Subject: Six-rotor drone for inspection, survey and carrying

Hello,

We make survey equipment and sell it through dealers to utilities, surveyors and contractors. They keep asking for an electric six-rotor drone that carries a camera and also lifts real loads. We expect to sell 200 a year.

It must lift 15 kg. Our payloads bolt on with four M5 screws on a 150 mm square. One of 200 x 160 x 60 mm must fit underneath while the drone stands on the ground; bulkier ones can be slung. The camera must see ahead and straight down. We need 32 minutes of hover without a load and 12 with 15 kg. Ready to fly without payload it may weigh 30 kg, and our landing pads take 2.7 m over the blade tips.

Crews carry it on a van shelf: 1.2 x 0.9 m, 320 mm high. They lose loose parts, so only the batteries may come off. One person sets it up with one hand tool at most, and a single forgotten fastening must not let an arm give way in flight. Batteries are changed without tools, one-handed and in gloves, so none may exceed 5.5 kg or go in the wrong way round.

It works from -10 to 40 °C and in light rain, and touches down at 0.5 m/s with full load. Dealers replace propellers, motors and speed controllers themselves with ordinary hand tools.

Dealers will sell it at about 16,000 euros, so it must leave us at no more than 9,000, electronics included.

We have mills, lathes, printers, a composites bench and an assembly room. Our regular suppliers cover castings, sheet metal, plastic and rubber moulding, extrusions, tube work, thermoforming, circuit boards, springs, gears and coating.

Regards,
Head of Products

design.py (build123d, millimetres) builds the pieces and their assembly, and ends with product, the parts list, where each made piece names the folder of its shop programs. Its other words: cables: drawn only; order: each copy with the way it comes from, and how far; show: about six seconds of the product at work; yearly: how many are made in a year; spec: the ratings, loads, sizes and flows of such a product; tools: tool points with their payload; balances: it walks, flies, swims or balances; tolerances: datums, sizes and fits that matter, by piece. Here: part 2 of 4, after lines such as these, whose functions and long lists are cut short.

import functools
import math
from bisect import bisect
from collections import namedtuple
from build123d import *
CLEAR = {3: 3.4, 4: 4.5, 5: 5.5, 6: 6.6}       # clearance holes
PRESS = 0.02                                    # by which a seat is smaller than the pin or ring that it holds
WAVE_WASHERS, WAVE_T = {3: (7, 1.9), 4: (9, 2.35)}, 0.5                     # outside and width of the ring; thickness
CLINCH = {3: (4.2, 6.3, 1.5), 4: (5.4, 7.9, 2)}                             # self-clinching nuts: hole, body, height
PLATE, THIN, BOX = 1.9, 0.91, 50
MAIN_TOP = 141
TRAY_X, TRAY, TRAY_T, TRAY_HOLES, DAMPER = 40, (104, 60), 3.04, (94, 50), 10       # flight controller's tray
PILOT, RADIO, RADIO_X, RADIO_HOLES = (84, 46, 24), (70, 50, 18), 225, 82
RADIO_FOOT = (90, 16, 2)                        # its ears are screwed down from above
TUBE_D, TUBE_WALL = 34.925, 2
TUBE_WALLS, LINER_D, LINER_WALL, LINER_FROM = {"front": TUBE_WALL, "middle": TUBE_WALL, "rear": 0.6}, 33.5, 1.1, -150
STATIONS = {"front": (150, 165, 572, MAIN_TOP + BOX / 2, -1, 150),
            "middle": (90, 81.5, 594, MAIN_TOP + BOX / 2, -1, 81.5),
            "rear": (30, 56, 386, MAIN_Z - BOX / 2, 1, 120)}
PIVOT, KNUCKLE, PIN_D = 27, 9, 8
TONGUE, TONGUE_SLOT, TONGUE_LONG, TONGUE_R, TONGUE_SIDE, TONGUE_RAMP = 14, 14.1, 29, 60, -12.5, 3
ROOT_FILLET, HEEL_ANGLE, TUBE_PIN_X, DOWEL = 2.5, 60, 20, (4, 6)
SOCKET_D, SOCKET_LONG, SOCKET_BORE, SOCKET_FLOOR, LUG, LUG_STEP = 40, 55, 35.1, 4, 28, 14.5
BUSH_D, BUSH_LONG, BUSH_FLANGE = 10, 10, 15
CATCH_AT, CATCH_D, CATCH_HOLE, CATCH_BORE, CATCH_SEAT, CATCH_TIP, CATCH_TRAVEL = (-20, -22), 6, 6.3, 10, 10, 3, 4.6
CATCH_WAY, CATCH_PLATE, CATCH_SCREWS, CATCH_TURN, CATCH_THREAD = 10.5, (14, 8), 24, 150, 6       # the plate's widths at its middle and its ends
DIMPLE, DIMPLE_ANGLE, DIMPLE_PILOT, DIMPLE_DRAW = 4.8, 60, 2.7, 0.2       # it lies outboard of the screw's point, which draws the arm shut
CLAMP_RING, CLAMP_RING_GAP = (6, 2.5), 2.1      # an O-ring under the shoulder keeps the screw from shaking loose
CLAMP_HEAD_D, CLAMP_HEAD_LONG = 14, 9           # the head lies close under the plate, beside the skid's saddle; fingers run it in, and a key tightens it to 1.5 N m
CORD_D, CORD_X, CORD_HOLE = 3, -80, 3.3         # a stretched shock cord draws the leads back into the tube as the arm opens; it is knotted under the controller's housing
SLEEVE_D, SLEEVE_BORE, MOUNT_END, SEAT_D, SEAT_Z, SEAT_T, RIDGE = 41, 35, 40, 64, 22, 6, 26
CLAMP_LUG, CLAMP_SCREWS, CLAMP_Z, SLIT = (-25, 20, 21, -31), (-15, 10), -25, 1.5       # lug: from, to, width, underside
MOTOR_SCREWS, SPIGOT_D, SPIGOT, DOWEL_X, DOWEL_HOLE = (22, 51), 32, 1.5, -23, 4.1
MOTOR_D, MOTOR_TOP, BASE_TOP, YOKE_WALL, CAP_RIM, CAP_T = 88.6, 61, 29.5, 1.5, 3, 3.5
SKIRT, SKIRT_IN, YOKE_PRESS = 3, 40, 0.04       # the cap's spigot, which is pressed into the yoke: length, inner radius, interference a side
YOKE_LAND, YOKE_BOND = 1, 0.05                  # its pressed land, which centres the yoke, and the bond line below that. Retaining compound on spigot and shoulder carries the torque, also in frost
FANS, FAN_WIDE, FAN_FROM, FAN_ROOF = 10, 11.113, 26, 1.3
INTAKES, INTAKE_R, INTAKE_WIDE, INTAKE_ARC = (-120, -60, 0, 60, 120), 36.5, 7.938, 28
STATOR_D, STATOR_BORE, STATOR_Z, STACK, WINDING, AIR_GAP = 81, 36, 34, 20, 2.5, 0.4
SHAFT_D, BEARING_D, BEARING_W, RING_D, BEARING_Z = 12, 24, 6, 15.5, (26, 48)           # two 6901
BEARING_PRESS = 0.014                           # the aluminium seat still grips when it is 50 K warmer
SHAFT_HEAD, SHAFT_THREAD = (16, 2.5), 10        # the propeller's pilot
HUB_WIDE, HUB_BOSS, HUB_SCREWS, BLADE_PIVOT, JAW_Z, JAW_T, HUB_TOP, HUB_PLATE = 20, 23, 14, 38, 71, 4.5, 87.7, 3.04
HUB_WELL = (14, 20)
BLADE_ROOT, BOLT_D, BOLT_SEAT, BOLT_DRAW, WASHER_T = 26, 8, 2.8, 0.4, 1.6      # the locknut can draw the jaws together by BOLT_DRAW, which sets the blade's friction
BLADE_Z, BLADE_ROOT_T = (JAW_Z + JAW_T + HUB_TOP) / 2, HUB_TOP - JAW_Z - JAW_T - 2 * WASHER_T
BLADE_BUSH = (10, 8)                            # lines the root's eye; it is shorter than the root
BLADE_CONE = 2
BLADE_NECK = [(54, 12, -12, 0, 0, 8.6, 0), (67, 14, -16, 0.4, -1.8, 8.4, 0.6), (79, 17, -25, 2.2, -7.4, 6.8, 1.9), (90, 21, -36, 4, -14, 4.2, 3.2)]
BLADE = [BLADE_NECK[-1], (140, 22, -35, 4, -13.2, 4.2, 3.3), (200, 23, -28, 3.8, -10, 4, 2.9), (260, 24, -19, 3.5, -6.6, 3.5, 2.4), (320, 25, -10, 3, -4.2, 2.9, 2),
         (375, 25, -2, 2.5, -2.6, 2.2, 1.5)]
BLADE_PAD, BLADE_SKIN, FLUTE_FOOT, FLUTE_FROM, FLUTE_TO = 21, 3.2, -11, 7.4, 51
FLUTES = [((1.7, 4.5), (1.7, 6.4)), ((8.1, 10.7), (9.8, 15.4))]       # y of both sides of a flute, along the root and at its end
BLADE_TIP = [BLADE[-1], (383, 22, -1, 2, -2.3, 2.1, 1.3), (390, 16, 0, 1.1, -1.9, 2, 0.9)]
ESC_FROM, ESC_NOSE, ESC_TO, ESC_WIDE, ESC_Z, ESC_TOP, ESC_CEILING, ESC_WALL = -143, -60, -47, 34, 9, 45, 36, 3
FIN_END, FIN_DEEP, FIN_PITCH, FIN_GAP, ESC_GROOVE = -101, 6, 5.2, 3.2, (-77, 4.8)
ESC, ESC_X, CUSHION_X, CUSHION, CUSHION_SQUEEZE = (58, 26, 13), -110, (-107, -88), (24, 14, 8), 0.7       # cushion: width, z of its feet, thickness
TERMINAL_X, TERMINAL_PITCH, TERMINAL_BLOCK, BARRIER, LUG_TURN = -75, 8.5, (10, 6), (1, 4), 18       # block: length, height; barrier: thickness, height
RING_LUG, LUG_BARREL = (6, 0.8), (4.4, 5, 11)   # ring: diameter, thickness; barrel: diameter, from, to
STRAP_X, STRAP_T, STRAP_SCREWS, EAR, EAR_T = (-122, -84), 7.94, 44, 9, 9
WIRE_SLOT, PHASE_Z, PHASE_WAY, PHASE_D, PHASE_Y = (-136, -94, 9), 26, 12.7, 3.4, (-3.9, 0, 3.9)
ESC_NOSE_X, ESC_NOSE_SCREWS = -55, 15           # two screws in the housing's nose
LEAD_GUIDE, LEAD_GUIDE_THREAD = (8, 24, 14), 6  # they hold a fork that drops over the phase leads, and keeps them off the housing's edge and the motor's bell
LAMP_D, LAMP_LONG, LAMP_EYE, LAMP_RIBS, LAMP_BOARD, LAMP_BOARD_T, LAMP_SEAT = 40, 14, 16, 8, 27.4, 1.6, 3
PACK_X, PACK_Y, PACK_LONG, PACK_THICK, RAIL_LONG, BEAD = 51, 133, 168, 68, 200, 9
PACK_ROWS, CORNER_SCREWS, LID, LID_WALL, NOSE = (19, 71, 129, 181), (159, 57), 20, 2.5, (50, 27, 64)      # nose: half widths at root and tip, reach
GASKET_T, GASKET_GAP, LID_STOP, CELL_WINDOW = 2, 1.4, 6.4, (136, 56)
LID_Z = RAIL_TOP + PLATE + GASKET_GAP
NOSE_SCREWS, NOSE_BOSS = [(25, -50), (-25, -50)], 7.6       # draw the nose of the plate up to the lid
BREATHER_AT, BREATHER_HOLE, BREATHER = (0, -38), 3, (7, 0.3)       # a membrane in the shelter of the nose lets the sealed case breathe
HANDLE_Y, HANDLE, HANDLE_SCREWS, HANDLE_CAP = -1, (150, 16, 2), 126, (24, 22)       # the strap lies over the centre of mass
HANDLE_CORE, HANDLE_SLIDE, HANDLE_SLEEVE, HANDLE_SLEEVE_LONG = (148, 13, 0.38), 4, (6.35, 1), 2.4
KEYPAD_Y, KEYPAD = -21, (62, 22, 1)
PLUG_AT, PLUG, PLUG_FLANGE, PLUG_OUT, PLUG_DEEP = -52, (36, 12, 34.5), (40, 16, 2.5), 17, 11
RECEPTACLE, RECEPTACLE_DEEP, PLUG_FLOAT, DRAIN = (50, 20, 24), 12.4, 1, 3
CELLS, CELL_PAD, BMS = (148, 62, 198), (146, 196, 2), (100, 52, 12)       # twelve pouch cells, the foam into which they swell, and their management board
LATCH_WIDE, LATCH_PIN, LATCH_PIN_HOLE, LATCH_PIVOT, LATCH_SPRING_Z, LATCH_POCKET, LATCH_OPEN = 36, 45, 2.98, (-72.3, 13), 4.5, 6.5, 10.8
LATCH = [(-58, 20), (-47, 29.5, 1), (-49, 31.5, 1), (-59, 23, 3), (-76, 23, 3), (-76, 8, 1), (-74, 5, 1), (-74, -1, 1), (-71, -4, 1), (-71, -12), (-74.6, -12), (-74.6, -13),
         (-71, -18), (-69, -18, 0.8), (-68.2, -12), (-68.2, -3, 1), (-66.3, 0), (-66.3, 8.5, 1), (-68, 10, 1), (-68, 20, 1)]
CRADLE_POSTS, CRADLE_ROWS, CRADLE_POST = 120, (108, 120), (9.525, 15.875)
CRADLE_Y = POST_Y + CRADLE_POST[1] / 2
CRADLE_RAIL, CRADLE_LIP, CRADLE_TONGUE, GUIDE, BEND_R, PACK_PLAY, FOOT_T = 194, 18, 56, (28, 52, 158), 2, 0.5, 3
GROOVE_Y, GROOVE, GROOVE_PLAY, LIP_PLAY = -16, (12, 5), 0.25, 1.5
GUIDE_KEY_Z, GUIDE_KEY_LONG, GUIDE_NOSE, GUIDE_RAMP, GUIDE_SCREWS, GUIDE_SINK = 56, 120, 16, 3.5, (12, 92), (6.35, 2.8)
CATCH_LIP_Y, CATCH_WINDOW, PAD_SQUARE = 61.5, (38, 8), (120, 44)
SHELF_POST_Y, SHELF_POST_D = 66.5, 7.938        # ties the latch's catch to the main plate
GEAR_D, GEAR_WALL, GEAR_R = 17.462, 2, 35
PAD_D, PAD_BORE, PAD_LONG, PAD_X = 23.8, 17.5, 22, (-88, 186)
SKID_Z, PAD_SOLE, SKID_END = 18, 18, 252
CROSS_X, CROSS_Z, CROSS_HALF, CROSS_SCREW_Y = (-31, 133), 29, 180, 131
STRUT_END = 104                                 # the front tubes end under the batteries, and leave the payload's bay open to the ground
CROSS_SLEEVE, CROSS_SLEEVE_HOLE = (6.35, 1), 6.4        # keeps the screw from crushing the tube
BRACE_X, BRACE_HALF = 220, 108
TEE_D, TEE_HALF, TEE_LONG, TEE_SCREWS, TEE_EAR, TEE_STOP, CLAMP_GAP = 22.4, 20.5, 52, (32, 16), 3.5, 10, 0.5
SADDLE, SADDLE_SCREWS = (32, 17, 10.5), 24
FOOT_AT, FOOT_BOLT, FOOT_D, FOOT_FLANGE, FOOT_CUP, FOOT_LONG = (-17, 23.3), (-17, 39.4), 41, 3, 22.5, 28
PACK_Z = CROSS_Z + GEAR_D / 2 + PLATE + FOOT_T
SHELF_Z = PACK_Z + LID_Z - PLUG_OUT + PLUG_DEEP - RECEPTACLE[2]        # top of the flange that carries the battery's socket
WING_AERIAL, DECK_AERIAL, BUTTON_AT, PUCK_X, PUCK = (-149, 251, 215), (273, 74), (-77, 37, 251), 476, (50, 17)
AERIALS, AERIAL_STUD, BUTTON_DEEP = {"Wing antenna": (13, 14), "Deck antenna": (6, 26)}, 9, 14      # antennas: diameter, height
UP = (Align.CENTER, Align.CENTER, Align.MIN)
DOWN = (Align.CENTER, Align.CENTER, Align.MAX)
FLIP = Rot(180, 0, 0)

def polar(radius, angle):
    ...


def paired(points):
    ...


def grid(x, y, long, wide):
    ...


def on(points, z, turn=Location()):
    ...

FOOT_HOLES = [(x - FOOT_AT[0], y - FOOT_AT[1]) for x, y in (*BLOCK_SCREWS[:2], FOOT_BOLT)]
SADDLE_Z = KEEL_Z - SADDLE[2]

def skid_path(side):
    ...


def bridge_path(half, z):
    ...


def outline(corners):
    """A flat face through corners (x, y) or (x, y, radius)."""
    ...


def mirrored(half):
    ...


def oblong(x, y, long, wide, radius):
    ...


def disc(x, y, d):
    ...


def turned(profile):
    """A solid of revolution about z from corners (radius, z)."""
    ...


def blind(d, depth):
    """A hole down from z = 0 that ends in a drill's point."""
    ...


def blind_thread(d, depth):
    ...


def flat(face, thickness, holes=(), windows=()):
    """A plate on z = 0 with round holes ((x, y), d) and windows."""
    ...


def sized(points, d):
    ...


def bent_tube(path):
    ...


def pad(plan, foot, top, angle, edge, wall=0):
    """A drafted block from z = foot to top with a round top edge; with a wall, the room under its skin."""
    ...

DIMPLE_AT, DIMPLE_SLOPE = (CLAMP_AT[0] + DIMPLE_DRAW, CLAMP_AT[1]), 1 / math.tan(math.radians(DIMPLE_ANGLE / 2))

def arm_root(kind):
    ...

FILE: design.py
def make_rear_root():
    return arm_root("rear")


COLLAR_Z, PLATE_UNDER = -CATCH_SEAT - 2, -BOX / 2 - PLATE
KNOB_Z, KNOB_LONG, KNOB_THREAD = PLATE_UNDER - PLATE - 2, 13, 7
# radius, z about the arm's axis: nose, collar for the spring, shoulder that stops on the catch plate, stem
CATCH_PIN = [(0, -CATCH_TIP), (1.5, -CATCH_TIP), (2.95, -CATCH_TIP - 1.45), (2.95, -CATCH_SEAT), (4.9, -CATCH_SEAT), (4.9, COLLAR_Z), (3, COLLAR_Z),
             (3, PLATE_UNDER + CATCH_TRAVEL), (2, PLATE_UNDER + CATCH_TRAVEL), (2, KNOB_Z - KNOB_THREAD + 0.5), (1.5, KNOB_Z - KNOB_THREAD), (0, KNOB_Z - KNOB_THREAD)]
CATCH_KNOB = [(0, 0), (4, 0), (4, -6), (6, -8), (6, 0.8 - KNOB_LONG), (5.2, -KNOB_LONG), (0, -KNOB_LONG)]
CLAMP_APEX, CLAMP_HEAD = (DIMPLE / 2 - DIMPLE_DRAW) * DIMPLE_SLOPE - TONGUE / 2, PLATE_UNDER - CLAMP_RING_GAP
CLAMP_END = CLAMP_HEAD - CLAMP_HEAD_LONG
# point, thread, relief, seat of the ring, head
CLAMP_SCREW = [(0, CLAMP_APEX - DIMPLE_SLOPE), (1, CLAMP_APEX - DIMPLE_SLOPE), (2.35, CLAMP_APEX - 2.35 * DIMPLE_SLOPE), (2.35, -7.5), (3, -8.2), (3, -24.5), (2.3, -24.5),
               (2.3, -26.5), (3, -26.5), (3, CLAMP_HEAD), (CLAMP_HEAD_D / 2 - 0.5, CLAMP_HEAD), (CLAMP_HEAD_D / 2, CLAMP_HEAD - 0.5), (CLAMP_HEAD_D / 2, CLAMP_END + 0.5),
               (CLAMP_HEAD_D / 2 - 0.5, CLAMP_END), (0, CLAMP_END)]
KEY, KEY_DEEP = 4, 3                            # the hexagon socket of clamp screw and blade bolt


def socket_screw(profile, top):
    """A turned screw with a broached socket, which goes down from the plane top."""
    with BuildPart() as part:
        add(turned(profile))
        with BuildSketch(top):
            RegularPolygon(KEY / 2, 6, major_radius=False)
        extrude(amount=-KEY_DEEP, mode=Mode.SUBTRACT)
        with Locations(top):
            add(blind(KEY + 0.1, KEY_DEEP + 1), mode=Mode.SUBTRACT)
    return part.part


def make_catch_pin():
    return turned(CATCH_PIN)


def make_catch_knob():
    with BuildPart() as part:
        add(turned(CATCH_KNOB))
        Hole(2)
    return part.part


def make_catch_plate():
    (middle, end), half = CATCH_PLATE, CATCH_SCREWS / 2
    lean = math.degrees(math.acos((middle - end) / CATCH_SCREWS))
    x, y = polar(end / 2, lean)
    with BuildSketch() as sketch:
        Circle(middle / 2)
        with GridLocations(CATCH_SCREWS, 0, 2, 1):
            Circle(end / 2)
        add([outline(mirrored([(way * polar(middle / 2, lean)[0], polar(middle / 2, lean)[1]), (way * (half + x), y)])) for way in (1, -1)])
    return flat(sketch.face(), PLATE, [((0, 0), CLEAR[4]), *sized([(-half, 0), (half, 0)], CLEAR[3])])


def make_clamp_screw():
    return socket_screw(CLAMP_SCREW, Plane(Pos(0, 0, CLAMP_END) * FLIP))


def coil(outer, wire, length):
    return turned([(outer / 2 - wire, 0), (outer / 2, 0), (outer / 2, length), (outer / 2 - wire, length)])


CATCH_SPRING, LATCH_SPRING = (8.6, 0.7, COLLAR_Z - PLATE_UNDER), (6, 0.8, 9)      # outside, wire, fitted length
CATCH_SPRING_FREE, LATCH_SPRING_FREE = 20, 12       # the latch's spring presses with 15 N, and a finger lifts the lip with 5 to 8


def make_catch_spring():
    return coil(*CATCH_SPRING)


def slotted_tube(d, wall, start, dowels):
    """It runs from start to the lamp; its origin is under the motor."""
    with BuildPart() as part:
        with BuildSketch(Plane.YZ.offset(MOUNT_END)):
            Circle(d / 2)
            Circle(d / 2 - wall, mode=Mode.SUBTRACT)
        extrude(amount=start - MOUNT_END)
        with BuildSketch():
            SlotCenterPoint(((WIRE_SLOT[0] + WIRE_SLOT[1]) / 2, 0), (WIRE_SLOT[1] - WIRE_SLOT[2] / 2, 0), WIRE_SLOT[2])
            add([disc(x, 0, DOWEL_HOLE) for x in dowels] + [disc(CORD_X, 0, CORD_HOLE)])
        extrude(amount=d, mode=Mode.SUBTRACT)
    return part.part


# Diameter, wall, inboard end and dowel holes
TUBES = {**{kind: (TUBE_D, wall, SOCKET_FLOOR - STATIONS[kind][2], (DOWEL_X, TUBE_PIN_X - STATIONS[kind][2])) for kind, wall in TUBE_WALLS.items()},
         "liner": (LINER_D, LINER_WALL, LINER_FROM, (DOWEL_X,))}


def make_front_tube():
    return slotted_tube(*TUBES["front"])


def make_middle_tube():
    return slotted_tube(*TUBES["middle"])


def make_rear_tube():
    return slotted_tube(*TUBES["rear"])


def make_tube_liner():
    return slotted_tube(*TUBES["liner"])


# ---------------------------------------------------------------- pod
def mount_section():
    """The motor mount's extruded section, without its bore."""
    with BuildSketch() as sketch:
        Circle(SLEEVE_D / 2)
        add(outline([(SEAT_D / 2 + 1, SEAT_Z), (-SEAT_D / 2 - 1, SEAT_Z), (-SEAT_D / 2 - 1, SEAT_Z - SEAT_T), (-RIDGE / 2, SEAT_Z - SEAT_T), (-RIDGE / 2, 0),
                     (RIDGE / 2, 0), (RIDGE / 2, SEAT_Z - SEAT_T), (SEAT_D / 2 + 1, SEAT_Z - SEAT_T)]))
        add(oblong(0, CLAMP_LUG[3] / 2, CLAMP_LUG[2], -CLAMP_LUG[3], 1.5))
    return sketch.face()


def seat_plan():
    with BuildSketch() as sketch:
        Circle(SEAT_D / 2)
        Rectangle(4 * MOUNT_END, RIDGE)
        fillet([v for v in sketch.vertices() if abs(v.X) < SEAT_D / 2 and v.Y], 4.2)
    return sketch.face()


def make_motor_mount():
    with BuildPart() as part:
        with BuildSketch(Plane.YZ):
            add(mount_section())
        extrude(amount=MOUNT_END, both=True)
        with BuildSketch(Plane.XY.offset(SEAT_Z)):
            Rectangle(4 * MOUNT_END, 2 * SEAT_D)
            add(seat_plan(), mode=Mode.SUBTRACT)
        extrude(amount=-SEAT_T, mode=Mode.SUBTRACT)
        with BuildSketch(Plane.XY.offset(-SLEEVE_D / 2)):
            Rectangle(4 * MOUNT_END, SEAT_D)
            with Locations((sum(CLAMP_LUG[:2]) / 2, 0)):
                Rectangle(CLAMP_LUG[1] - CLAMP_LUG[0], SEAT_D, mode=Mode.SUBTRACT)
        extrude(amount=-SLEEVE_D, mode=Mode.SUBTRACT)
        Cylinder(SLEEVE_BORE / 2, 2 * MOUNT_END, rotation=(0, 90, 0), mode=Mode.SUBTRACT)
        with Locations(Pos(-MOUNT_END, 0, 0) * Rot(0, -90, 0)):
            Cone(SLEEVE_BORE / 2, SLEEVE_BORE / 2 + 0.6, 0.6, align=DOWN, mode=Mode.SUBTRACT)
        Box(2 * MOUNT_END, SLIT, SLEEVE_D, align=DOWN, mode=Mode.SUBTRACT)
        for x in CLAMP_SCREWS:
            with Locations(Pos(x, 0, CLAMP_Z) * Rot(90, 0, 0)):
                Cylinder(CLEAR[4] / 2, CLAMP_LUG[2], align=UP, mode=Mode.SUBTRACT)
                Cylinder(2, CLAMP_LUG[2], align=DOWN, mode=Mode.SUBTRACT)
        with BuildSketch(Plane.XY.offset(SEAT_Z)):
            add([disc(*at, CLEAR[4]) for at in grid(0, 0, *MOTOR_SCREWS)] + [disc(DOWEL_X, 0, DOWEL[0] - PRESS)])
        extrude(amount=-SEAT_T, mode=Mode.SUBTRACT)
        with Locations((0, 0, SEAT_Z)):
            Cylinder(SPIGOT_D / 2, SPIGOT + 0.3, align=DOWN, mode=Mode.SUBTRACT)
    return part.part


TOWER_TOP = STATOR_Z + STACK
SEAT_R = (BEARING_D - BEARING_PRESS) / 2
BASE_BORE = [(SEAT_R + 0.4, TOWER_TOP), (SEAT_R, TOWER_TOP - 0.4), (SEAT_R, BEARING_Z[1]), (10.75, BEARING_Z[1]), (10.75, BEARING_Z[0] + BEARING_W),
             (SEAT_R, BEARING_Z[0] + BEARING_W), (SEAT_R, SEAT_Z - SPIGOT + 0.4), (SEAT_R + 0.4, SEAT_Z - SPIGOT)]
BASE_FOOT = [(SPIGOT_D / 2 - 0.45, SEAT_Z - SPIGOT), (SPIGOT_D / 2 - 0.05, SEAT_Z - SPIGOT + 0.4), (SPIGOT_D / 2 - 0.05, SEAT_Z), (SEAT_D / 2, SEAT_Z), (43, BASE_TOP - 1.5), (43, BASE_TOP)]
BASE_TOWER = [(20, BASE_TOP), (20, STATOR_Z), (STATOR_BORE / 2 - 0.03, STATOR_Z), (STATOR_BORE / 2 - 0.03, TOWER_TOP - 0.6), (STATOR_BORE / 2 - 0.63, TOWER_TOP)]
YOKE_IN = MOTOR_D / 2 - YOKE_WALL
CAP_HUB, CAP_SEAM = 19.5, MOTOR_TOP - CAP_RIM
CAP_UNDER = [(RING_D / 2, TOWER_TOP), (RING_D / 2, CAP_SEAM - SKIRT), (YOKE_IN - 0.3, CAP_SEAM - SKIRT), (YOKE_IN - YOKE_BOND, CAP_SEAM - SKIRT + 0.3),
             (YOKE_IN - YOKE_BOND, CAP_SEAM - YOKE_LAND - 0.2), (YOKE_IN + YOKE_PRESS, CAP_SEAM - YOKE_LAND), (YOKE_IN + YOKE_PRESS, CAP_SEAM), (MOTOR_D / 2, CAP_SEAM)]
CAP_BORE = SHAFT_D - 0.03
CAP_RIM_CHAMFER = [(MOTOR_D / 2 - 0.8, MOTOR_TOP), (MOTOR_D / 2, MOTOR_TOP - 0.8)]
CAP_LEAD_IN = [(CAP_BORE / 2 + 0.4, MOTOR_TOP), (CAP_BORE / 2, MOTOR_TOP - 0.4)]
SHAFT_END = BEARING_Z[0] + 0.3
SHAFT = [(0, SHAFT_END), (SHAFT_D / 2 - 0.5, SHAFT_END), (SHAFT_D / 2, SHAFT_END + 0.5), (SHAFT_D / 2, MOTOR_TOP), (SHAFT_HEAD[0] / 2 - 0.03, MOTOR_TOP),
         (SHAFT_HEAD[0] / 2 - 0.03, MOTOR_TOP + SHAFT_HEAD[1] - 0.5), (SHAFT_HEAD[0] / 2 - 0.53, MOTOR_TOP + SHAFT_HEAD[1]), (0, MOTOR_TOP + SHAFT_HEAD[1])]
SPACER_BORE, RETAINER_T = SHAFT_D + 0.2, 2


def phase_way():
    """The slot in the motor's base for the phase leads."""
    return oblong(-38, 0, 26, PHASE_WAY, 6)


def intakes():
    return [Rot(0, 0, turn) * SlotArc(CenterArc((0, 0), INTAKE_R, -INTAKE_ARC / 2, INTAKE_ARC), INTAKE_WIDE).face() for turn in INTAKES]


def make_motor_base():
    vents = intakes()
    with BuildPart() as part:
        add(turned(BASE_BORE + BASE_FOOT + BASE_TOWER))
        with BuildSketch(Plane.XY.offset(BASE_TOP)):
            add([disc(*at, 4) for at in grid(0, 0, *MOTOR_SCREWS)] + [phase_way()] + vents)
        extrude(amount=SEAT_Z - BASE_TOP, mode=Mode.SUBTRACT)
    return part.part


def make_motor_cap():
    with BuildPart() as part:
        add(turned([(CAP_BORE / 2, TOWER_TOP), *CAP_UNDER, *CAP_RIM_CHAMFER[::-1], *CAP_LEAD_IN]))
        with BuildSketch(Plane.XY.offset(TOWER_TOP)):
            Circle(SKIRT_IN)
            Circle(CAP_HUB, mode=Mode.SUBTRACT)
        extrude(amount=MOTOR_TOP - CAP_T - TOWER_TOP, mode=Mode.SUBTRACT)       # room for the windings
        with BuildSketch(Plane.XY.offset(TOWER_TOP)):
            with PolarLocations(FAN_FROM + MOTOR_D / 4, FANS, start_angle=180 / FANS):
                SlotCenterToCenter(MOTOR_D / 2, FAN_WIDE)
        extrude(amount=MOTOR_TOP - FAN_ROOF - TOWER_TOP, mode=Mode.SUBTRACT)
        with GridLocations(2 * HUB_SCREWS, 0, 2, 1):
            Cylinder(2, 4 * MOTOR_TOP, mode=Mode.SUBTRACT)
    return part.part


def make_motor_shaft():
    with BuildPart() as part:
        add(turned(SHAFT))
        with Locations(Pos(0, 0, SHAFT_END) * FLIP):
            add(blind_thread(5, SHAFT_THREAD), mode=Mode.SUBTRACT)
    return part.part


def make_bearing_spacer():
    return coil(RING_D, (RING_D - SPACER_BORE) / 2, BEARING_Z[1] - BEARING_Z[0] - BEARING_W)


def make_shaft_retainer():
    return coil(RING_D, (RING_D - CLEAR[5]) / 2, RETAINER_T)


def hub_plan():
    return oblong(0, 0, 2 * BLADE_PIVOT + HUB_WIDE, HUB_WIDE, 6)


def make_propeller_hub():
    with BuildPart() as part:
        with BuildSketch(Plane.XY.offset(JAW_Z)):
            add(hub_plan())
        extrude(amount=JAW_T)
        with BuildSketch(Plane.XY.offset(MOTOR_TOP)):
            RectangleRounded(2 * HUB_BOSS, HUB_WIDE, 3)
        extrude(amount=HUB_TOP - MOTOR_TOP)
        for x, d in ((HUB_SCREWS, CLEAR[4]), (BLADE_PIVOT, CLEAR[5])):
            with GridLocations(2 * x, 0, 2, 1):
                Cylinder(d / 2, 4 * HUB_TOP, mode=Mode.SUBTRACT)
        with Locations(*[(way * BLADE_PIVOT, 0, JAW_Z + JAW_T) for way in (1, -1)]):
            Cylinder(BOLT_D / 2, BOLT_SEAT, align=DOWN, mode=Mode.SUBTRACT)       # seat of the bolt's shank; the nut bears on its floor
        with Locations((0, 0, MOTOR_TOP)):
            Cylinder(SHAFT_HEAD[0] / 2, SHAFT_HEAD[1] + 0.5, align=UP, mode=Mode.SUBTRACT)
        with Locations((0, 0, HUB_TOP)):
            Cylinder(HUB_WELL[0] / 2, HUB_WELL[1], align=DOWN, mode=Mode.SUBTRACT)       # saves weight
    return part.part


def make_hub_plate():
    return flat(hub_plan(), HUB_PLATE, [((way * x, 0), d) for way in (1, -1) for x, d in ((HUB_SCREWS, CLEAR[4]), (BLADE_PIVOT, BOLT_D))])


BOLT_SHOULDER = JAW_Z + JAW_T - BOLT_SEAT + BOLT_DRAW - HUB_TOP - HUB_PLATE
BLADE_BOLT = [(0, 4), (5.7, 4), (6.5, 3.2), (6.5, 0), (BOLT_D / 2 - 0.03, 0), (BOLT_D / 2 - 0.03, BOLT_SHOULDER + 0.4), (BOLT_D / 2 - 0.43, BOLT_SHOULDER),
              (2.5, BOLT_SHOULDER), (2.5, BOLT_SHOULDER - 9.2), (1.9, BOLT_SHOULDER - 9.8), (0, BOLT_SHOULDER - 9.8)]


def make_blade_bolt():
    return socket_screw(BLADE_BOLT, Plane.XY.offset(BLADE_BOLT[0][1]))


# Along the chord: its share, the share of the thickness, the share of the camber
AEROFOIL, BLADE_EDGE = [(0, 0, 0), (0.04, 0.5, 0.17), (0.14, 0.85, 0.53), (0.32, 1, 0.92), (0.55, 0.85, 0.97), (0.8, 0.45, 0.6), (1, 0, 0)], 1.1


def camber_line(row, hand):
    """From the leading to the trailing edge. The blade's origin is its pivot."""
    radius, lead, trail, high, low, _, camber = row
    cone = max(radius - BLADE_NECK[0][0], 0) * math.tan(math.radians(BLADE_CONE))
    return [Vector(radius - BLADE_PIVOT, hand * (lead + (trail - lead) * part), cone + high + (low - high) * part + camber * arch) for part, _, arch in AEROFOIL]


def aerofoil(row, hand):
    """The blade's section: a round back and a hollow face between two blunt edges."""
    halves = [Vector(0, 0, BLADE_EDGE + (row[5] - BLADE_EDGE) * full) / 2 for _, full, _ in AEROFOIL]
    back, face = ([middle + half * way for middle, half in zip(camber_line(row, hand), halves)] for way in (1, -1))
    steps = [math.sqrt(part) for part, *_ in AEROFOIL]
    return Wire([Edge.make_spline(back, parameters=steps), Edge.make_line(back[-1], face[-1]), Edge.make_spline(face, parameters=steps), Edge.make_line(face[0], back[0])])


def solid_blade(hand):
    half = BLADE_ROOT / 2
    with BuildPart() as part:
        for rows in (BLADE_NECK, BLADE, BLADE_TIP):
            add(Solid.make_loft([aerofoil(row, hand) for row in rows]))
        with BuildSketch():
            Circle(half)
            add(outline(mirrored([(0, half), (BLADE_PAD - 4, half), (BLADE_PAD, half - 4, 2)])))
        extrude(amount=BLADE_ROOT_T / 2, both=True, taper=1)
    return part.part


def blade_flutes(hand):
    """What the flutes take from under the blade's skin. The outer two meet behind the eye."""
    (near, far), tip = FLUTES[0]
    inner = [(FLUTE_FROM, near, 1.2), (FLUTE_TO, tip[0], 2), (FLUTE_TO, tip[1], 2), (BLADE_PAD, far, 20), (FLUTE_FROM, far, 1.2)]
    (near, far), tip = FLUTES[1]
    outer = [(0, near), (BLADE_PAD, near, 20), (FLUTE_TO, tip[0], 2), (FLUTE_TO, tip[1], 2), (BLADE_PAD, far, 20), (0, far)]
    whole = solid_blade(hand)
    with BuildPart() as part:
        with BuildSketch(Plane.XY.offset(FLUTE_FOOT)):
            Circle(far)
            Circle(near, mode=Mode.SUBTRACT)
            Rectangle(BLADE_ROOT, BLADE_ROOT, align=(Align.MIN, Align.CENTER), mode=Mode.SUBTRACT)
            add([outline([(c[0], side * c[1], *c[2:]) for c in flute]) for flute in (inner, outer) for side in (1, -1)])
        extrude(amount=BLADE_ROOT_T / 2 - FLUTE_FOOT, taper=0.8)
        with Locations((0, 0, -BLADE_SKIN)):
            add(whole, mode=Mode.INTERSECT)
    return part.part


def blade(hand):
    """hand 1 turns anticlockwise from above. Blades are weighed and fitted in matched pairs."""
    whole, flutes = solid_blade(hand), blade_flutes(hand)
    with BuildPart() as part:
        add(whole)
        add(flutes, mode=Mode.SUBTRACT)
        Hole(BLADE_BUSH[0] / 2 - 2 * PRESS)
    return part.part


def make_anticlockwise_blade():
    return blade(1)


def make_clockwise_blade():
    return blade(-1)


# A blade folds until the side of its root meets the round corner of the hub's boss
BLADE_FOLD = round(180 - math.degrees(math.atan2(HUB_WIDE / 2 - 3, BLADE_PIVOT - HUB_BOSS + 3)
                                      + math.asin((BLADE_ROOT / 2 + 3) / math.hypot(HUB_WIDE / 2 - 3, BLADE_PIVOT - HUB_BOSS + 3))), 1)
ESC_SCREWS = [(x, side * STRAP_SCREWS / 2) for x in STRAP_X for side in (1, -1)]
ESC_NOSE_AT = paired([(ESC_NOSE_X, ESC_NOSE_SCREWS / 2)])
FINS = [(k - 2.5) * FIN_PITCH for k in range(6)]


def housing_plan():
    with BuildSketch() as sketch:
        add(oblong((ESC_FROM + ESC_TO) / 2, 0, ESC_TO - ESC_FROM, ESC_WIDE, 3))
        add(oblong(sum(STRAP_X) / 2, 0, STRAP_X[1] - STRAP_X[0] + EAR, STRAP_SCREWS + EAR, EAR / 2))       # a flange runs from screw to screw
        fillet([v for v in sketch.vertices() if abs(abs(v.Y) - ESC_WIDE / 2) < 0.01 and ESC_FROM + 5 < v.X < ESC_TO - 5], 4.2)
    return sketch.face()


def housing_room():
    return oblong((ESC_FROM + ESC_TO) / 2, 0, ESC_TO - ESC_FROM - 2 * ESC_WALL, ESC_WIDE - 2 * ESC_WALL, 4.2)


def make_controller_housing():
    with BuildPart() as part:
        with BuildSketch(Plane.XY.offset(ESC_Z)):
            add(housing_plan())
        extrude(amount=EAR_T)
        for end, top in ((ESC_TO, ESC_CEILING + ESC_WALL), (ESC_NOSE, ESC_TOP)):
            with BuildSketch(Plane.XY.offset(ESC_Z)):
                add(oblong((ESC_FROM + end) / 2, 0, end - ESC_FROM, ESC_WIDE, 3))
            extrude(amount=top - ESC_Z)
        with BuildSketch(Plane.XY.offset(ESC_TOP)):
            with Locations(*[(ESC_FROM, y) for y in FINS]):
                SlotOverall(2 * (FIN_END - ESC_FROM), FIN_GAP)
            with Locations((ESC_GROOVE[0], 0)):
                Rectangle(ESC_GROOVE[1], 2 * ESC_WIDE)
            with Locations(*[(ESC_GROOVE[0], y) for y in FINS]):
                Rectangle(ESC_TO - ESC_GROOVE[0], FIN_GAP, align=(Align.MIN, Align.CENTER))
        extrude(amount=-FIN_DEEP, mode=Mode.SUBTRACT)
        with BuildSketch():
            add(housing_room())
        extrude(amount=ESC_CEILING, mode=Mode.SUBTRACT)
        with Locations((ESC_TO, 0, 0)):
            Box(4 * ESC_WALL, PHASE_WAY, PHASE_Z + 3, align=UP, mode=Mode.SUBTRACT)
        Cylinder(TUBE_D / 2, -4 * ESC_FROM, rotation=(0, 90, 0), mode=Mode.SUBTRACT)
        with Locations(*ESC_SCREWS, *ESC_NOSE_AT):
            Cylinder(CLEAR[3] / 2, 2 * ESC_TOP, mode=Mode.SUBTRACT)
    return part.part


def guide_section():
    """Its y points up to the housing's ceiling; the notch is open below, with a lead-in."""
    (_, wide, high), half, roof = LEAD_GUIDE, PHASE_Y[-1] + PHASE_D / 2 + 0.2, PHASE_Z + PHASE_D / 2 + 0.2 - ESC_CEILING
    side = [(wide / 2, 0), (wide / 2, -high), (half + 2, -high), (half, 2 - high), (half, roof, PHASE_D / 2 + 0.2)]
    return outline(side + [(-c[0], *c[1:]) for c in side[::-1]])


def make_lead_guide():
    with BuildPart() as part:
        add(flat(guide_section(), LEAD_GUIDE[0]))
        with Locations(*[Pos(side * ESC_NOSE_SCREWS / 2, 0, LEAD_GUIDE[0] / 2) * Rot(-90, 0, 0) for side in (1, -1)]):
            add(blind_thread(3, LEAD_GUIDE_THREAD), mode=Mode.SUBTRACT)
    return part.part


def make_controller_cushion():
    """Its origin lies on the tube's axis, and its y points up."""
    (wide, foot, thick), top = CUSHION, ESC_CEILING - ESC[2] + CUSHION_SQUEEZE
    return flat(oblong(0, (foot + top) / 2, wide, top - foot, 0.5), thick, [((0, 0), TUBE_D)])


def strap_plan():
    with BuildSketch() as sketch:
        Circle(TUBE_D / 2 + 2.5)
        with Locations((0, ESC_Z - 1)):
            Rectangle(STRAP_SCREWS + 7, ESC_Z + 1, align=(Align.CENTER, Align.MAX))
            Rectangle(2 * STRAP_SCREWS, TUBE_D, align=(Align.CENTER, Align.MIN), mode=Mode.SUBTRACT)
        Circle(TUBE_D / 2, mode=Mode.SUBTRACT)
        Rectangle(TUBE_D, TUBE_D, align=(Align.CENTER, Align.MIN), mode=Mode.SUBTRACT)
    return sketch.face()


def make_housing_strap():
    with BuildPart() as part:
        add(flat(strap_plan(), STRAP_T))
        with Locations(*[Pos(side * STRAP_SCREWS / 2, 0, STRAP_T / 2) * Rot(90, 0, 0) for side in (1, -1)]):
            Cylinder(1.5, TUBE_D, mode=Mode.SUBTRACT)
    return part.part


LAMP_SPIGOT = TUBE_D / 2 - TUBE_WALL - 0.1
LAMP_ROOM = [(0, -5), (13.9, -5), (13.8, LAMP_SEAT), (12.8, LAMP_SEAT), (12.4, LAMP_LONG - 4, 2), (0, LAMP_LONG - 2)]


def make_lamp_lens():
    with BuildPart() as part:
        add(turned([(0, -5), (LAMP_SPIGOT - 0.4, -5), (LAMP_SPIGOT - 0.05, -4.5), (LAMP_SPIGOT, 0), (LAMP_D / 2, 0), (LAMP_D / 2 - 0.1, 2), (15.4, 2, 0.8),
                    (14.4, LAMP_LONG - 2.3, 3), (LAMP_EYE / 2, LAMP_LONG - 1.2), (LAMP_EYE / 2 - 0.5, LAMP_LONG - 0.4), (0, LAMP_LONG)]))
        with BuildSketch(Plane.XY.offset(1)):
            with PolarLocations(16.7, LAMP_RIBS):
                Rectangle(6, 2.6)
        extrude(amount=7.5, taper=4)
        add(turned(LAMP_ROOM), mode=Mode.SUBTRACT)
    return part.part


def make_lamp_board():
    return flat(disc(0, 0, LAMP_BOARD), LAMP_BOARD_T)

# ---------------------------------------------------------------- battery and its cradle
RAIL_HALF, RAIL_THREAD, SIDE_THREAD = PACK_THICK / 2 - THIN, 8, 6
SIDE_SCREWS = [(way * CORNER_SCREWS[0] / 2, z) for way in (1, -1) for z in PACK_ROWS]


def rail_section():
    """An end of the battery's case: a ribbed web between two beads that take the screws; x = 0 is its outer face."""
    flute = lambda y: [(0, y - 3), (-1.2, y - 2), (-1.2, y + 2), (0, y + 3)]
    near, far, deep, inner = GROOVE_Y + GROOVE[0] / 2, GROOVE_Y - GROOVE[0] / 2, GROOVE[1], RAIL_HALF - BEAD - 1
    bead = [(0, RAIL_HALF, 1.5), (-BEAD, RAIL_HALF, 0.5), (-BEAD, inner, 0.5)]
    return outline([(0, far, 0.5), (-deep, far), (-deep, near), (0, near, 0.5), *flute(-6), *flute(6), *flute(-GROOVE_Y), *bead,
                    (-2.8, inner, 1), (-2.8, near + 2, 1), (-deep - 2, near + 2, 1), (-deep - 2, -inner, 0.5), *[(x, -y, r) for x, y, r in bead[::-1]]])


def make_end_rail():
    inset = (PACK_LONG - CORNER_SCREWS[0]) / 2
    with BuildPart() as part:
        with BuildSketch():
            add(rail_section())
        extrude(amount=RAIL_LONG)
        with Locations(*[Pos(-inset, side * CORNER_SCREWS[1] / 2) * end for side in (1, -1) for end in (Pos(0, 0, RAIL_LONG), FLIP)]):
            add(blind_thread(3, RAIL_THREAD), mode=Mode.SUBTRACT)
        with Locations(*[Pos(-inset, side * RAIL_HALF, z) * Rot(-90 * side, 0, 0) for side in (1, -1) for z in PACK_ROWS]):
            add(blind_thread(3, SIDE_THREAD), mode=Mode.SUBTRACT)
    return part.part


def make_pack_side():
    return flat(oblong(0, RAIL_LONG / 2, PACK_LONG - 1, RAIL_LONG, 0.5), THIN, sized(SIDE_SCREWS, CLEAR[3]))


def make_pack_floor():
    notches = [oblong(way * PACK_LONG / 2, GROOVE_Y, 2 * (GROOVE[1] + GROOVE_PLAY), GROOVE[0] + 2 * GROOVE_PLAY, 0.5) for way in (1, -1)]
    return flat(oblong(0, 0, PACK_LONG, PACK_THICK, 2), PLATE, sized(grid(0, 0, *CORNER_SCREWS), CLEAR[3]), notches)


def make_cell_pad():
    return flat(oblong(0, 0, *CELL_PAD[:2], 2), CELL_PAD[2])


def top_plan():
    half = [(NOSE[1], -NOSE[2], 5), (NOSE[0], -PACK_THICK / 2, 5), (PACK_LONG / 2, -PACK_THICK / 2, 2), (PACK_LONG / 2, PACK_THICK / 2, 2)]
    return outline(half + [(-x, y, r) for x, y, r in half[::-1]])


def make_nose_plate():
    """It caps the case and the rails' grooves, and runs out under the lid's nose."""
    holes = sized(NOSE_SCREWS + grid(0, 0, *CORNER_SCREWS), CLEAR[3]) + [(BREATHER_AT, BREATHER_HOLE)]
    return flat(top_plan(), PLATE, holes, [oblong(0, 0, *CELL_WINDOW, 6), oblong(0, PLUG_AT, PLUG[0] + 0.3, PLUG[1] + 0.3, 2)])


def make_lid_gasket():
    room = LID_STOP + 0.6
    corners = [oblong(x + math.copysign(room, x), y + math.copysign(room, y), 3 * room, 3 * room, room / 2) for x, y in grid(0, 0, *CORNER_SCREWS)]
    holes = sized(NOSE_SCREWS, NOSE_BOSS + 0.4) + [(BREATHER_AT, BREATHER[0] + 1)]
    return flat(top_plan(), GASKET_T, holes, [oblong(0, 0, *CELL_WINDOW, 6), oblong(0, PLUG_AT, *PLUG[:2], 2), *corners])


def lid_plan():
    end, face = PACK_LONG / 2, PACK_THICK / 2
    half = [(NOSE[1], -NOSE[2], 5), (NOSE[0], -face, 5), (end - 13, -face, 5), (end - 13, 14 - face, 3), (end, 14 - face, 5), (end, face - 14, 5), (end - 13, face - 14, 3), (end - 13, face, 5)]
    return outline(half + [(-x, y, r) for x, y, r in half[::-1]])


def lid_room():
    return pad(lid_plan(), 0, LID, 1.5, 3.2, LID_WALL)


def insert_hole(d, depth):
    """A drafted hole down from z = 0 for the heat-set insert of that thread. The insert is drawn without the knurl that melts into the wall"""
    radius = lambda z: (d + 1) / 2 + (4 + z) * math.tan(math.radians(0.6))
    return turned([(0, 0), (radius(0), 0), (radius(-depth), -depth), (0, -depth)])


def lid_moulding():
    with BuildPart() as part:
        add(pad(lid_plan(), 0, LID, 1.5, 3.2))
        with BuildSketch():
            RectangleRounded(PACK_LONG + 0.6, PACK_THICK + 0.6, 2)
        extrude(amount=LID_WALL)
        with BuildSketch():
            with Locations(*[(side * (LATCH_WIDE / 2 + 2), -NOSE[2] - 5.5) for side in (1, -1)]):
                Rectangle(3.4, 15)
        extrude(amount=LID - 2.5, taper=1)      # ears of the latch
        add(lid_room(), mode=Mode.SUBTRACT)
        with GridLocations(HANDLE_SCREWS, 0, 2, 1):
            with Locations((0, HANDLE_Y, LID - 1)):
                Cone(4.3, 4.5, 9.6, align=DOWN)
            with Locations((0, HANDLE_Y, LID)):
                add(insert_hole(4, 8.6), mode=Mode.SUBTRACT)
        with Locations(*on(NOSE_SCREWS, -GASKET_GAP)):
            Cone(NOSE_BOSS / 2, NOSE_BOSS / 2 + 0.3, LID - 1 + GASKET_GAP, align=UP)
            with Locations(FLIP):
                add(insert_hole(3, LID - LID_WALL), mode=Mode.SUBTRACT)
        with Locations(*on(grid(0, 0, *CORNER_SCREWS), -GASKET_GAP)):
            Cone(LID_STOP / 2 - 0.1, LID_STOP / 2, GASKET_GAP, align=UP)
            Cylinder(CLEAR[3] / 2, LID_WALL + GASKET_GAP, align=UP, mode=Mode.SUBTRACT)
        with Locations((0, KEYPAD_Y, LID)):
            Cylinder(2.5, LID_WALL, align=DOWN, mode=Mode.SUBTRACT)       # the keypad's tail
    return part.part


def make_pack_lid():
    with BuildPart() as part:
        add(lid_moulding())
        with Locations(Pos(0, *LATCH_PIVOT) * Rot(0, 90, 0)):
            Cylinder(LATCH_PIN_HOLE / 2, 2 * NOSE[1], mode=Mode.SUBTRACT)
        with Locations(Pos(0, 1 - NOSE[2], LATCH_SPRING_Z) * Rot(90, 0, 0)):
            Cylinder(LATCH_POCKET / 2, 3, align=UP, mode=Mode.SUBTRACT)
    return part.part


def latch_section():
    with BuildSketch() as sketch:
        add(outline(LATCH))
        add(disc(*LATCH_PIVOT, 3.2), mode=Mode.SUBTRACT)
    return sketch.face()


def make_pack_latch():
    with BuildPart() as part:
        with BuildSketch(Plane.YZ):
            add(latch_section())
        extrude(amount=LATCH_WIDE / 2, both=True)
        with Locations(Pos(0, 1 - NOSE[2] - LATCH_SPRING[2], LATCH_SPRING_Z) * Rot(-90, 0, 0)):
            Cylinder(LATCH_POCKET / 2, LATCH_SPRING[2], align=UP, mode=Mode.SUBTRACT)
    return part.part


def make_latch_spring():
    return coil(*LATCH_SPRING)


def strap_slots():
    wide = HANDLE_SLEEVE[0] + 0.3
    return [Pos(way * (HANDLE_SCREWS + HANDLE_SLIDE) / 2, 0) * SlotCenterToCenter(HANDLE_SLIDE, wide).face() for way in (1, -1)]


def make_strap_core():
    return flat(oblong(0, 0, *HANDLE_CORE[:2], 2), HANDLE_CORE[2], windows=strap_slots())


CORE_Z = (HANDLE[2] - HANDLE_CORE[2]) / 2


def make_carrying_strap():
    rubber, core = flat(oblong(0, 0, *HANDLE[:2], 3), HANDLE[2], windows=strap_slots()), make_strap_core()
    with BuildPart() as part:
        add(rubber)
        with Locations((0, 0, CORE_Z)):
            add(core, mode=Mode.SUBTRACT)
    return part.part


def make_strap_sleeve():
    return coil(*HANDLE_SLEEVE, HANDLE_SLEEVE_LONG)


def make_strap_cap():
    return flat(oblong(0, 0, *HANDLE_CAP, 4), PLATE, [((0, 0), CLEAR[4])])


FLOOR_Z = CROSS_Z + GEAR_D / 2
LIP_Y = PACK_Y + PACK_THICK / 2 + LIP_PLAY
CATCH_Z = PACK_Z + LID_Z - 11                   # the edge that the latch hooks under
CATCH_TOP, TRAY_NECK = CATCH_Z + 6, 3
SOCKET_SCREWS, SOCKET_WINDOW = 43, (32, 12)
WALL_HALF, WALL_TOP = PACK_LONG / 2 + PACK_PLAY - BEND_R - 2, 209


def folded_strip(plane, corners, half):
    """Sheet bent round the inner corners of a path, between -half and half across the plane. Each corner gives its inner and its outer point."""
    last = len(corners) - 1
    inner, outer = ([(*c[k], BEND_R + PLATE * (c[2] == k)) if 0 < i < last else c[k] for i, c in enumerate(corners)] for k in (0, 1))
    with BuildPart() as part:
        with BuildSketch(plane):
            add(outline(inner + outer[::-1]))
        extrude(amount=half, both=True)
    return part.part


def make_battery_cradle():
    """The right cradle, with x = 0 at the battery's middle: tray with its lip, wall with two guides, shelf for the socket, and the latch's catch."""
    wall, floor, shelf, guide = CRADLE_Y + PLATE, FLOOR_Z + PLATE, SHELF_Z - PLATE, PACK_LONG / 2 + PACK_PLAY
    with BuildPart() as part:
        add(folded_strip(Plane.YZ, [((LIP_Y, FLOOR_Z + CRADLE_LIP), (LIP_Y + PLATE, FLOOR_Z + CRADLE_LIP), 0), ((LIP_Y, floor), (LIP_Y + PLATE, FLOOR_Z), 1), ((wall, floor), (CRADLE_Y, FLOOR_Z), 1),
                                    ((wall, SHELF_Z), (CRADLE_Y, shelf), 0), ((CATCH_LIP_Y, SHELF_Z), (CATCH_LIP_Y - PLATE, shelf), 1),
                                    ((CATCH_LIP_Y, CATCH_TOP), (CATCH_LIP_Y - PLATE, CATCH_TOP), 0)], CRADLE_RAIL / 2))
        with BuildSketch(Plane.XZ.offset(-wall - BEND_R - TRAY_NECK)):
            add(outline([(WALL_HALF, 0), (WALL_HALF, WALL_TOP), (CRADLE_TONGUE / 2, WALL_TOP), (CRADLE_TONGUE / 2, 2 * SHELF_Z), (CRADLE_RAIL, 2 * SHELF_Z), (CRADLE_RAIL, 0)]))
            mirror(about=Plane.YZ)
        extrude(amount=wall, mode=Mode.SUBTRACT)
        add(folded_strip(Plane.XY.offset((GUIDE[1] + GUIDE[2]) / 2), [((guide, wall + GUIDE[0]), (guide + PLATE, wall + GUIDE[0]), 0), ((guide, wall), (guide + PLATE, CRADLE_Y), 1),
                         ((-guide, wall), (-guide - PLATE, CRADLE_Y), 1), ((-guide, wall + GUIDE[0]), (-guide - PLATE, wall + GUIDE[0]), 0)], (GUIDE[2] - GUIDE[1]) / 2))
        for plane, cuts in zip((Plane.XY.offset(FLOOR_Z), Plane.XZ.offset(-wall), Plane.XY.offset(shelf), Plane.XZ.offset(-CATCH_LIP_Y)), cradle_cuts()):
            with BuildSketch(plane):
                add(cuts)
            extrude(amount=PLATE, mode=Mode.SUBTRACT)
        with Locations((0, SHELF_POST_Y, SHELF_Z)):
            Cylinder(CLEAR[3] / 2, PLATE, align=DOWN, mode=Mode.SUBTRACT)
        with Locations(*[Pos(0, PACK_Y + GROOVE_Y, GUIDE_KEY_Z + along) * Rot(0, 90, 0) for along in GUIDE_SCREWS]):
            Cylinder(CLINCH[3][0] / 2, CRADLE_RAIL, mode=Mode.SUBTRACT)
    return part.part


GUIDE_KEY_WIDE, GUIDE_KEY_T = GROOVE[0] - 2 * GROOVE_PLAY, PACK_PLAY + GROOVE[1] - GROOVE_PLAY


def guide_key_plan():
    half = GUIDE_KEY_WIDE / 2
    return outline(mirrored([(0, half, 1), (GUIDE_KEY_LONG - GUIDE_NOSE, half), (GUIDE_KEY_LONG, half / 4)]))


def make_guide_key():
    """It lies along x on its back; the nose tapers both ways."""
    with BuildPart() as part:
        with BuildSketch():
            add(guide_key_plan())
        extrude(amount=GUIDE_KEY_T)
        with Locations(Pos(GUIDE_KEY_LONG, 0, GUIDE_KEY_T) * Rot(0, 45, 0)):
            Box(4 * GUIDE_RAMP, GUIDE_KEY_WIDE, GUIDE_RAMP * math.sqrt(2), mode=Mode.SUBTRACT)
        with Locations(*[(x, 0, GUIDE_KEY_T) for x in GUIDE_SCREWS]):
            CounterBoreHole(CLEAR[3] / 2, GUIDE_SINK[0] / 2, GUIDE_SINK[1])
    return part.part


SHELF_POST = SHELF_Z - PLATE - MAIN_TOP


def make_shelf_post():
    with BuildPart() as part:
        Cylinder(SHELF_POST_D / 2, SHELF_POST, align=UP)
        with Locations(Pos(0, 0, SHELF_POST), FLIP):
            add(blind_thread(3, RAIL_THREAD), mode=Mode.SUBTRACT)
    return part.part


def cradle_cuts():
    """Holes and windows of the tray (x, y), the wall (x, z), the shelf (x, y) and the catch (x, z)."""
    return ([disc(x - PACK_X, CROSS_SCREW_Y, CLEAR[4]) for x in CROSS_X] + [oblong(0, PACK_Y, 96, 36, 10)],
            [disc(way * CRADLE_POSTS / 2, z, CLEAR[3]) for way in (1, -1) for z in CRADLE_ROWS] + [oblong(0, 86, 90, 56, 12)],
            [disc(way * SOCKET_SCREWS / 2, PACK_Y + PLUG_AT, CLEAR[3]) for way in (1, -1)] + [oblong(0, PACK_Y + PLUG_AT, *SOCKET_WINDOW, 5)],
            [oblong(0, CATCH_Z - CATCH_WINDOW[1] / 2, *CATCH_WINDOW, 0.5)])


# ---------------------------------------------------------------- landing gear
def make_right_skid():
    return bent_tube(skid_path(1))


def make_left_skid():
    return bent_tube(skid_path(-1))


def tray_tube(path, sides):
    """A tube that is bolted under the battery trays on these sides."""
    with BuildPart() as part:
        add(bent_tube(path))
        with Locations(*[(0, side * CROSS_SCREW_Y) for side in sides]):
            Cylinder(CLEAR[4] / 2, 4 * CROSS_Z, mode=Mode.SUBTRACT)
            with Locations((0, 0, CROSS_Z)):
                Cylinder(CROSS_SLEEVE_HOLE / 2, GEAR_D, align=UP, mode=Mode.SUBTRACT)
    return part.part


CROSS_PATH = bridge_path(CROSS_HALF, CROSS_Z)
STRUT_PATH = [(0, STRUT_END, CROSS_Z), *CROSS_PATH[2:]]


def make_cross_tube():
    return tray_tube(CROSS_PATH, (1, -1))


def make_cradle_strut():
    return tray_tube(STRUT_PATH, (1,))


CROSS_SLEEVE_LONG = GEAR_D / 2 + math.sqrt((GEAR_D / 2 - GEAR_WALL) ** 2 - (CROSS_SLEEVE[0] / 2) ** 2)       # it stands on the tube's lower wall


def make_cross_sleeve():
    return coil(*CROSS_SLEEVE, CROSS_SLEEVE_LONG)


def make_gear_brace():
    return bent_tube(bridge_path(BRACE_HALF, SADDLE_Z))


def tee_room():
    with BuildPart() as part:
        Cylinder(GEAR_D / 2, 8 * TEE_HALF, rotation=(0, 90, 0))
        Cylinder(GEAR_D / 2, 2 * TEE_LONG, rotation=(-90, 0, 0), align=UP)
    return part.part


def make_tee_half():
    """Two halves clamp a tube's end to the skid, which runs along x."""
    with BuildPart() as part:
        Cylinder(TEE_D / 2, 3 * TEE_HALF, rotation=(0, 90, 0))
        Cylinder(TEE_D / 2 - 0.4, 2 * TEE_LONG, rotation=(-90, 0, 0), align=UP)
        with BuildSketch():
            add(outline([(TEE_HALF + 1, 0), (TEE_HALF + 1, 20), (10, TEE_LONG - 3), (-10, TEE_LONG - 3), (-TEE_HALF - 1, 20), (-TEE_HALF - 1, 0)]))
        extrude(amount=TEE_EAR, taper=2)
        with BuildSketch(Plane.XY.offset(CLAMP_GAP / 2)):
            with Locations((0, TEE_LONG)):
                Rectangle(2 * TEE_HALF, 2 * TEE_LONG, align=(Align.CENTER, Align.MAX))
        extrude(amount=TEE_D, taper=2, mode=Mode.INTERSECT)
        add(tee_room(), mode=Mode.SUBTRACT)
        with Locations(*[(side * TEE_SCREWS[0] / 2, TEE_SCREWS[1]) for side in (1, -1)]):
            Cylinder(CLEAR[3] / 2, TEE_D, mode=Mode.SUBTRACT)
    return part.part


def make_tube_saddle():
    """Two of them clamp a tube that runs along y."""
    with BuildPart() as part:
        with Locations((0, 0, SADDLE[2])):
            Box(*SADDLE[:2], SADDLE[2] - CLAMP_GAP / 2, align=DOWN)
        Cylinder(GEAR_D / 2, SADDLE[1], rotation=(90, 0, 0), mode=Mode.SUBTRACT)
        with GridLocations(SADDLE_SCREWS, 0, 2, 1):
            Cylinder(CLEAR[4] / 2, 2 * SADDLE[2], mode=Mode.SUBTRACT)
    return part.part


FOOT_BORE = 17.6
FOOT_OUTSIDE = [(FOOT_CUP / 2 - 0.5, FOOT_LONG), (FOOT_CUP / 2, FOOT_LONG - 0.5), (FOOT_CUP / 2, FOOT_FLANGE), (FOOT_D / 2, FOOT_FLANGE), (FOOT_D / 2, 0)]
FOOT_INSIDE = [(FOOT_BORE / 2 + 0.5, FOOT_LONG), (FOOT_BORE / 2, FOOT_LONG - 0.5), (FOOT_BORE / 2, FOOT_FLANGE)]


def make_leg_socket():
    with BuildPart() as part:
        add(turned([(0, 0), *FOOT_OUTSIDE[::-1], *FOOT_INSIDE, (0, FOOT_FLANGE)]))
        with Locations(*FOOT_HOLES):
            Cylinder(CLEAR[4] / 2, FOOT_FLANGE, align=UP, mode=Mode.SUBTRACT)
    return part.part


def make_skid_pad():
    """It lies along z, with its sole toward +x."""
    flank = math.atan2(PAD_SOLE / 2, SKID_Z) + math.acos(PAD_D / 2 / math.hypot(SKID_Z, PAD_SOLE / 2))
    with BuildPart() as part:
        with BuildSketch():
            Circle(PAD_D / 2)
            add(outline(mirrored([polar(PAD_D / 2, math.degrees(flank)), (SKID_Z, PAD_SOLE / 2, 2)])))
            Circle(PAD_BORE / 2, mode=Mode.SUBTRACT)
        extrude(amount=PAD_LONG)
    return part.part


# ---------------------------------------------------------------- bought parts
def screw(d, length, head, high, key):
    with BuildPart() as part:
        add(turned([(0, -length), (0.39 * d, -length), (d / 2, 0.12 * d - length), (d / 2, 0), *head, (0, high)]))
        with BuildSketch(Plane.XY.offset(high)):
            RegularPolygon(key / 2, 6, major_radius=False)
        extrude(amount=-0.55 * high, mode=Mode.SUBTRACT)
    return part.part


def button_screw(d, length):
    return screw(d, length, [(0.95 * d, 0), (0.95 * d, 0.08 * d), (0.82 * d, 0.28 * d), (0.42 * d, 0.55 * d)], 0.55 * d, {3: 2, 4: 2.5, 5: 3}[d])


def cap_screw(d, length):
    radius = {3: 2.75, 4: 3.5, 5: 4.25}[d]
    return screw(d, length, [(radius, 0), (radius, 0.9 * d), (0.9 * radius, d)], d, {3: 2.5, 4: 3, 5: 4}[d])


def nut(d, flats, high, collar=0):
    with BuildPart() as part:
        with BuildSketch():
            RegularPolygon(flats / 2, 6, major_radius=False)
        extrude(amount=high)
        Cylinder(0.46 * flats, high + collar, align=UP)
        Hole(d / 2)
    return part.part


def rod(d, length):
    return turned([(0, 0), (0.4 * d, 0), (d / 2, 0.1 * d), (d / 2, length - 0.1 * d), (0.4 * d, length), (0, length)])


def case(size, radius, holes=(), depth=6):
    """A housing that stands on z = 0, with M3 holes in its underside."""
    with BuildPart() as part:
        with BuildSketch():
            RectangleRounded(*size[:2], radius)
        extrude(amount=size[2])
        if holes:
            with Locations(*holes):
                Cylinder(1.5, depth, align=UP, mode=Mode.SUBTRACT)
    return part.part


def make_hinge_bush():
    return turned([(PIN_D / 2 + 0.02, 1), (BUSH_FLANGE / 2, 1), (BUSH_FLANGE / 2, 0), (BUSH_D / 2, 0), (BUSH_D / 2, 1.4 - BUSH_LONG), (BUSH_D / 2 - 0.4, 1 - BUSH_LONG), (PIN_D / 2 + 0.02, 1 - BUSH_LONG)])


def make_stator():
    """36 teeth on a carrier ring, each with its coil."""
    with BuildPart() as part:
        with BuildSketch(Plane.XY.offset(STATOR_Z)):
            Circle(STATOR_D / 2)
            Circle(STATOR_BORE / 2, mode=Mode.SUBTRACT)
            with PolarLocations(STATOR_D / 2, 36, start_angle=5):
                Rectangle(22, 1.4, mode=Mode.SUBTRACT)
            with PolarLocations(23.5, 12, start_angle=15):
                Circle(3.5, mode=Mode.SUBTRACT)
        extrude(amount=STACK)
        with BuildSketch(Plane.XY.offset(STATOR_Z - WINDING)):
            with PolarLocations(34.3, 36):
                Rectangle(9, 3.6)
        extrude(amount=STACK + 2 * WINDING)
    return part.part


def make_magnet_ring():
    """A steel yoke with 42 magnets."""
    with BuildPart() as part:
        with BuildSketch(Plane.XY.offset(STATOR_Z)):
            Circle(YOKE_IN)
            Circle(STATOR_D / 2 + AIR_GAP, mode=Mode.SUBTRACT)
            with PolarLocations(YOKE_IN, 42):
                Rectangle(8, 1, mode=Mode.SUBTRACT)
        extrude(amount=STACK)
        add(turned([(YOKE_IN, BASE_TOP + 1), (MOTOR_D / 2, BASE_TOP + 1), (MOTOR_D / 2, CAP_SEAM), (YOKE_IN, CAP_SEAM)]))
    return part.part


def make_damper():
    """Soft enough to put the controller at 19 Hz and, in the firmer gel, the gimbal at 18, well under the rotors' 34 to 62."""
    return turned([(0, DAMPER + 4), (1.5, DAMPER + 4), (1.5, DAMPER), (5, DAMPER), (5, 8.5), (3, 6), (5, 2), (5, 0), (1.5, 0), (1.5, 5), (0, 5)])


TERMINAL_Z = PHASE_Z + LUG_BARREL[0] / 2 - RING_LUG[1]
TERMINALS = [Pos(TERMINAL_X, way * TERMINAL_PITCH, TERMINAL_Z) * Rot(0, 0, -way * LUG_TURN) for way in (-1, 0, 1)]


def make_speed_controller():
    end = ESC_X + ESC[0] / 2 + TERMINAL_BLOCK[0]
    with BuildPart() as part:
        with Locations((ESC_X, 0, ESC_CEILING - ESC[2])):
            add(case(ESC, 4))
        with Locations((end, 0, TERMINAL_Z)):
            Box(TERMINAL_BLOCK[0] + 4, ESC[1], TERMINAL_BLOCK[1], align=(Align.MAX, Align.CENTER, Align.MAX))
            with GridLocations(0, TERMINAL_PITCH, 1, 2):
                Box(TERMINAL_BLOCK[0], *BARRIER, align=(Align.MAX, Align.CENTER, Align.MIN))
        with Locations(*TERMINALS):
            Cylinder(1.5, TERMINAL_BLOCK[1], align=DOWN, mode=Mode.SUBTRACT)
    return part.part


def make_phase_lug():
    """Its ring lies on z = 0, and its sleeved barrel hangs below that, toward +x."""
    (ring, thick), (barrel, start, end) = RING_LUG, LUG_BARREL
    with BuildPart() as part:
        with BuildSketch():
            Circle(ring / 2)
            Rectangle(start + 1, barrel - 1, align=(Align.MIN, Align.CENTER))
            Circle(1.6, mode=Mode.SUBTRACT)
        extrude(amount=thick)
        with BuildSketch(Plane.YZ.offset(start)):
            with Locations((0, PHASE_Z - TERMINAL_Z)):
                Circle(barrel / 2 + 0.05)
        extrude(amount=end - start)
    return part.part


def make_battery_socket():
    with BuildPart() as part:
        add(case(RECEPTACLE, 2, [(way * SOCKET_SCREWS / 2, 0) for way in (1, -1)]))
        with BuildSketch(Plane.XY.offset(RECEPTACLE[2])):
            RectangleRounded(PLUG[0] + 2 * PLUG_FLOAT, PLUG[1] + 2 * PLUG_FLOAT, 2 + PLUG_FLOAT)
        extrude(amount=-RECEPTACLE_DEEP, mode=Mode.SUBTRACT)
        chamfer(part.faces().sort_by(Axis.Z)[-1].inner_wires()[0].edges(), 1.5)
        with Locations(Pos(0, 0, RECEPTACLE[2] - RECEPTACLE_DEEP + DRAIN / 3) * Rot(0, 90, 0)):
            Cylinder(DRAIN / 2, RECEPTACLE[0], mode=Mode.SUBTRACT)
    return part.part


def make_pack_plug():
    with BuildPart() as part:
        add(case(PLUG, 2))
        with Locations((0, 0, PLUG_OUT)):
            add(case(PLUG_FLANGE, 3))
    return part.part


def antenna(d, high):
    return turned([(0, -AERIAL_STUD), (3, -AERIAL_STUD), (3, 0), (d / 2 + 1.5, 0), (d / 2 + 1.5, 2), (d / 2, 3), (d / 2 - 0.3, high, 2), (0, high)])


def make_radio():
    with BuildPart() as part:
        add([case(RADIO, 3), case(RADIO_FOOT, 3)])
        with GridLocations(RADIO_HOLES, 0, 2, 1):
            Hole(CLEAR[3] / 2)
    return part.part


def make_receiver():
    return turned([(0, 0), (PUCK[0] / 2, 0), (PUCK[0] / 2, PUCK[1], 4), (0, PUCK[1])])


def clinched(d):
    hole, body, high = CLINCH[d]
    return turned([(d / 2, high), (body / 2, high), (body / 2, 0), (hole / 2, 0), (hole / 2, -0.9), (d / 2, -0.9)])


def wave_washer(d):
    return coil(*WAVE_WASHERS[d], WAVE_T)


def make_clamp_ring():
    with BuildPart() as part:
        Torus(sum(CLAMP_RING) / 2, CLAMP_RING[1] / 2)
    return part.part
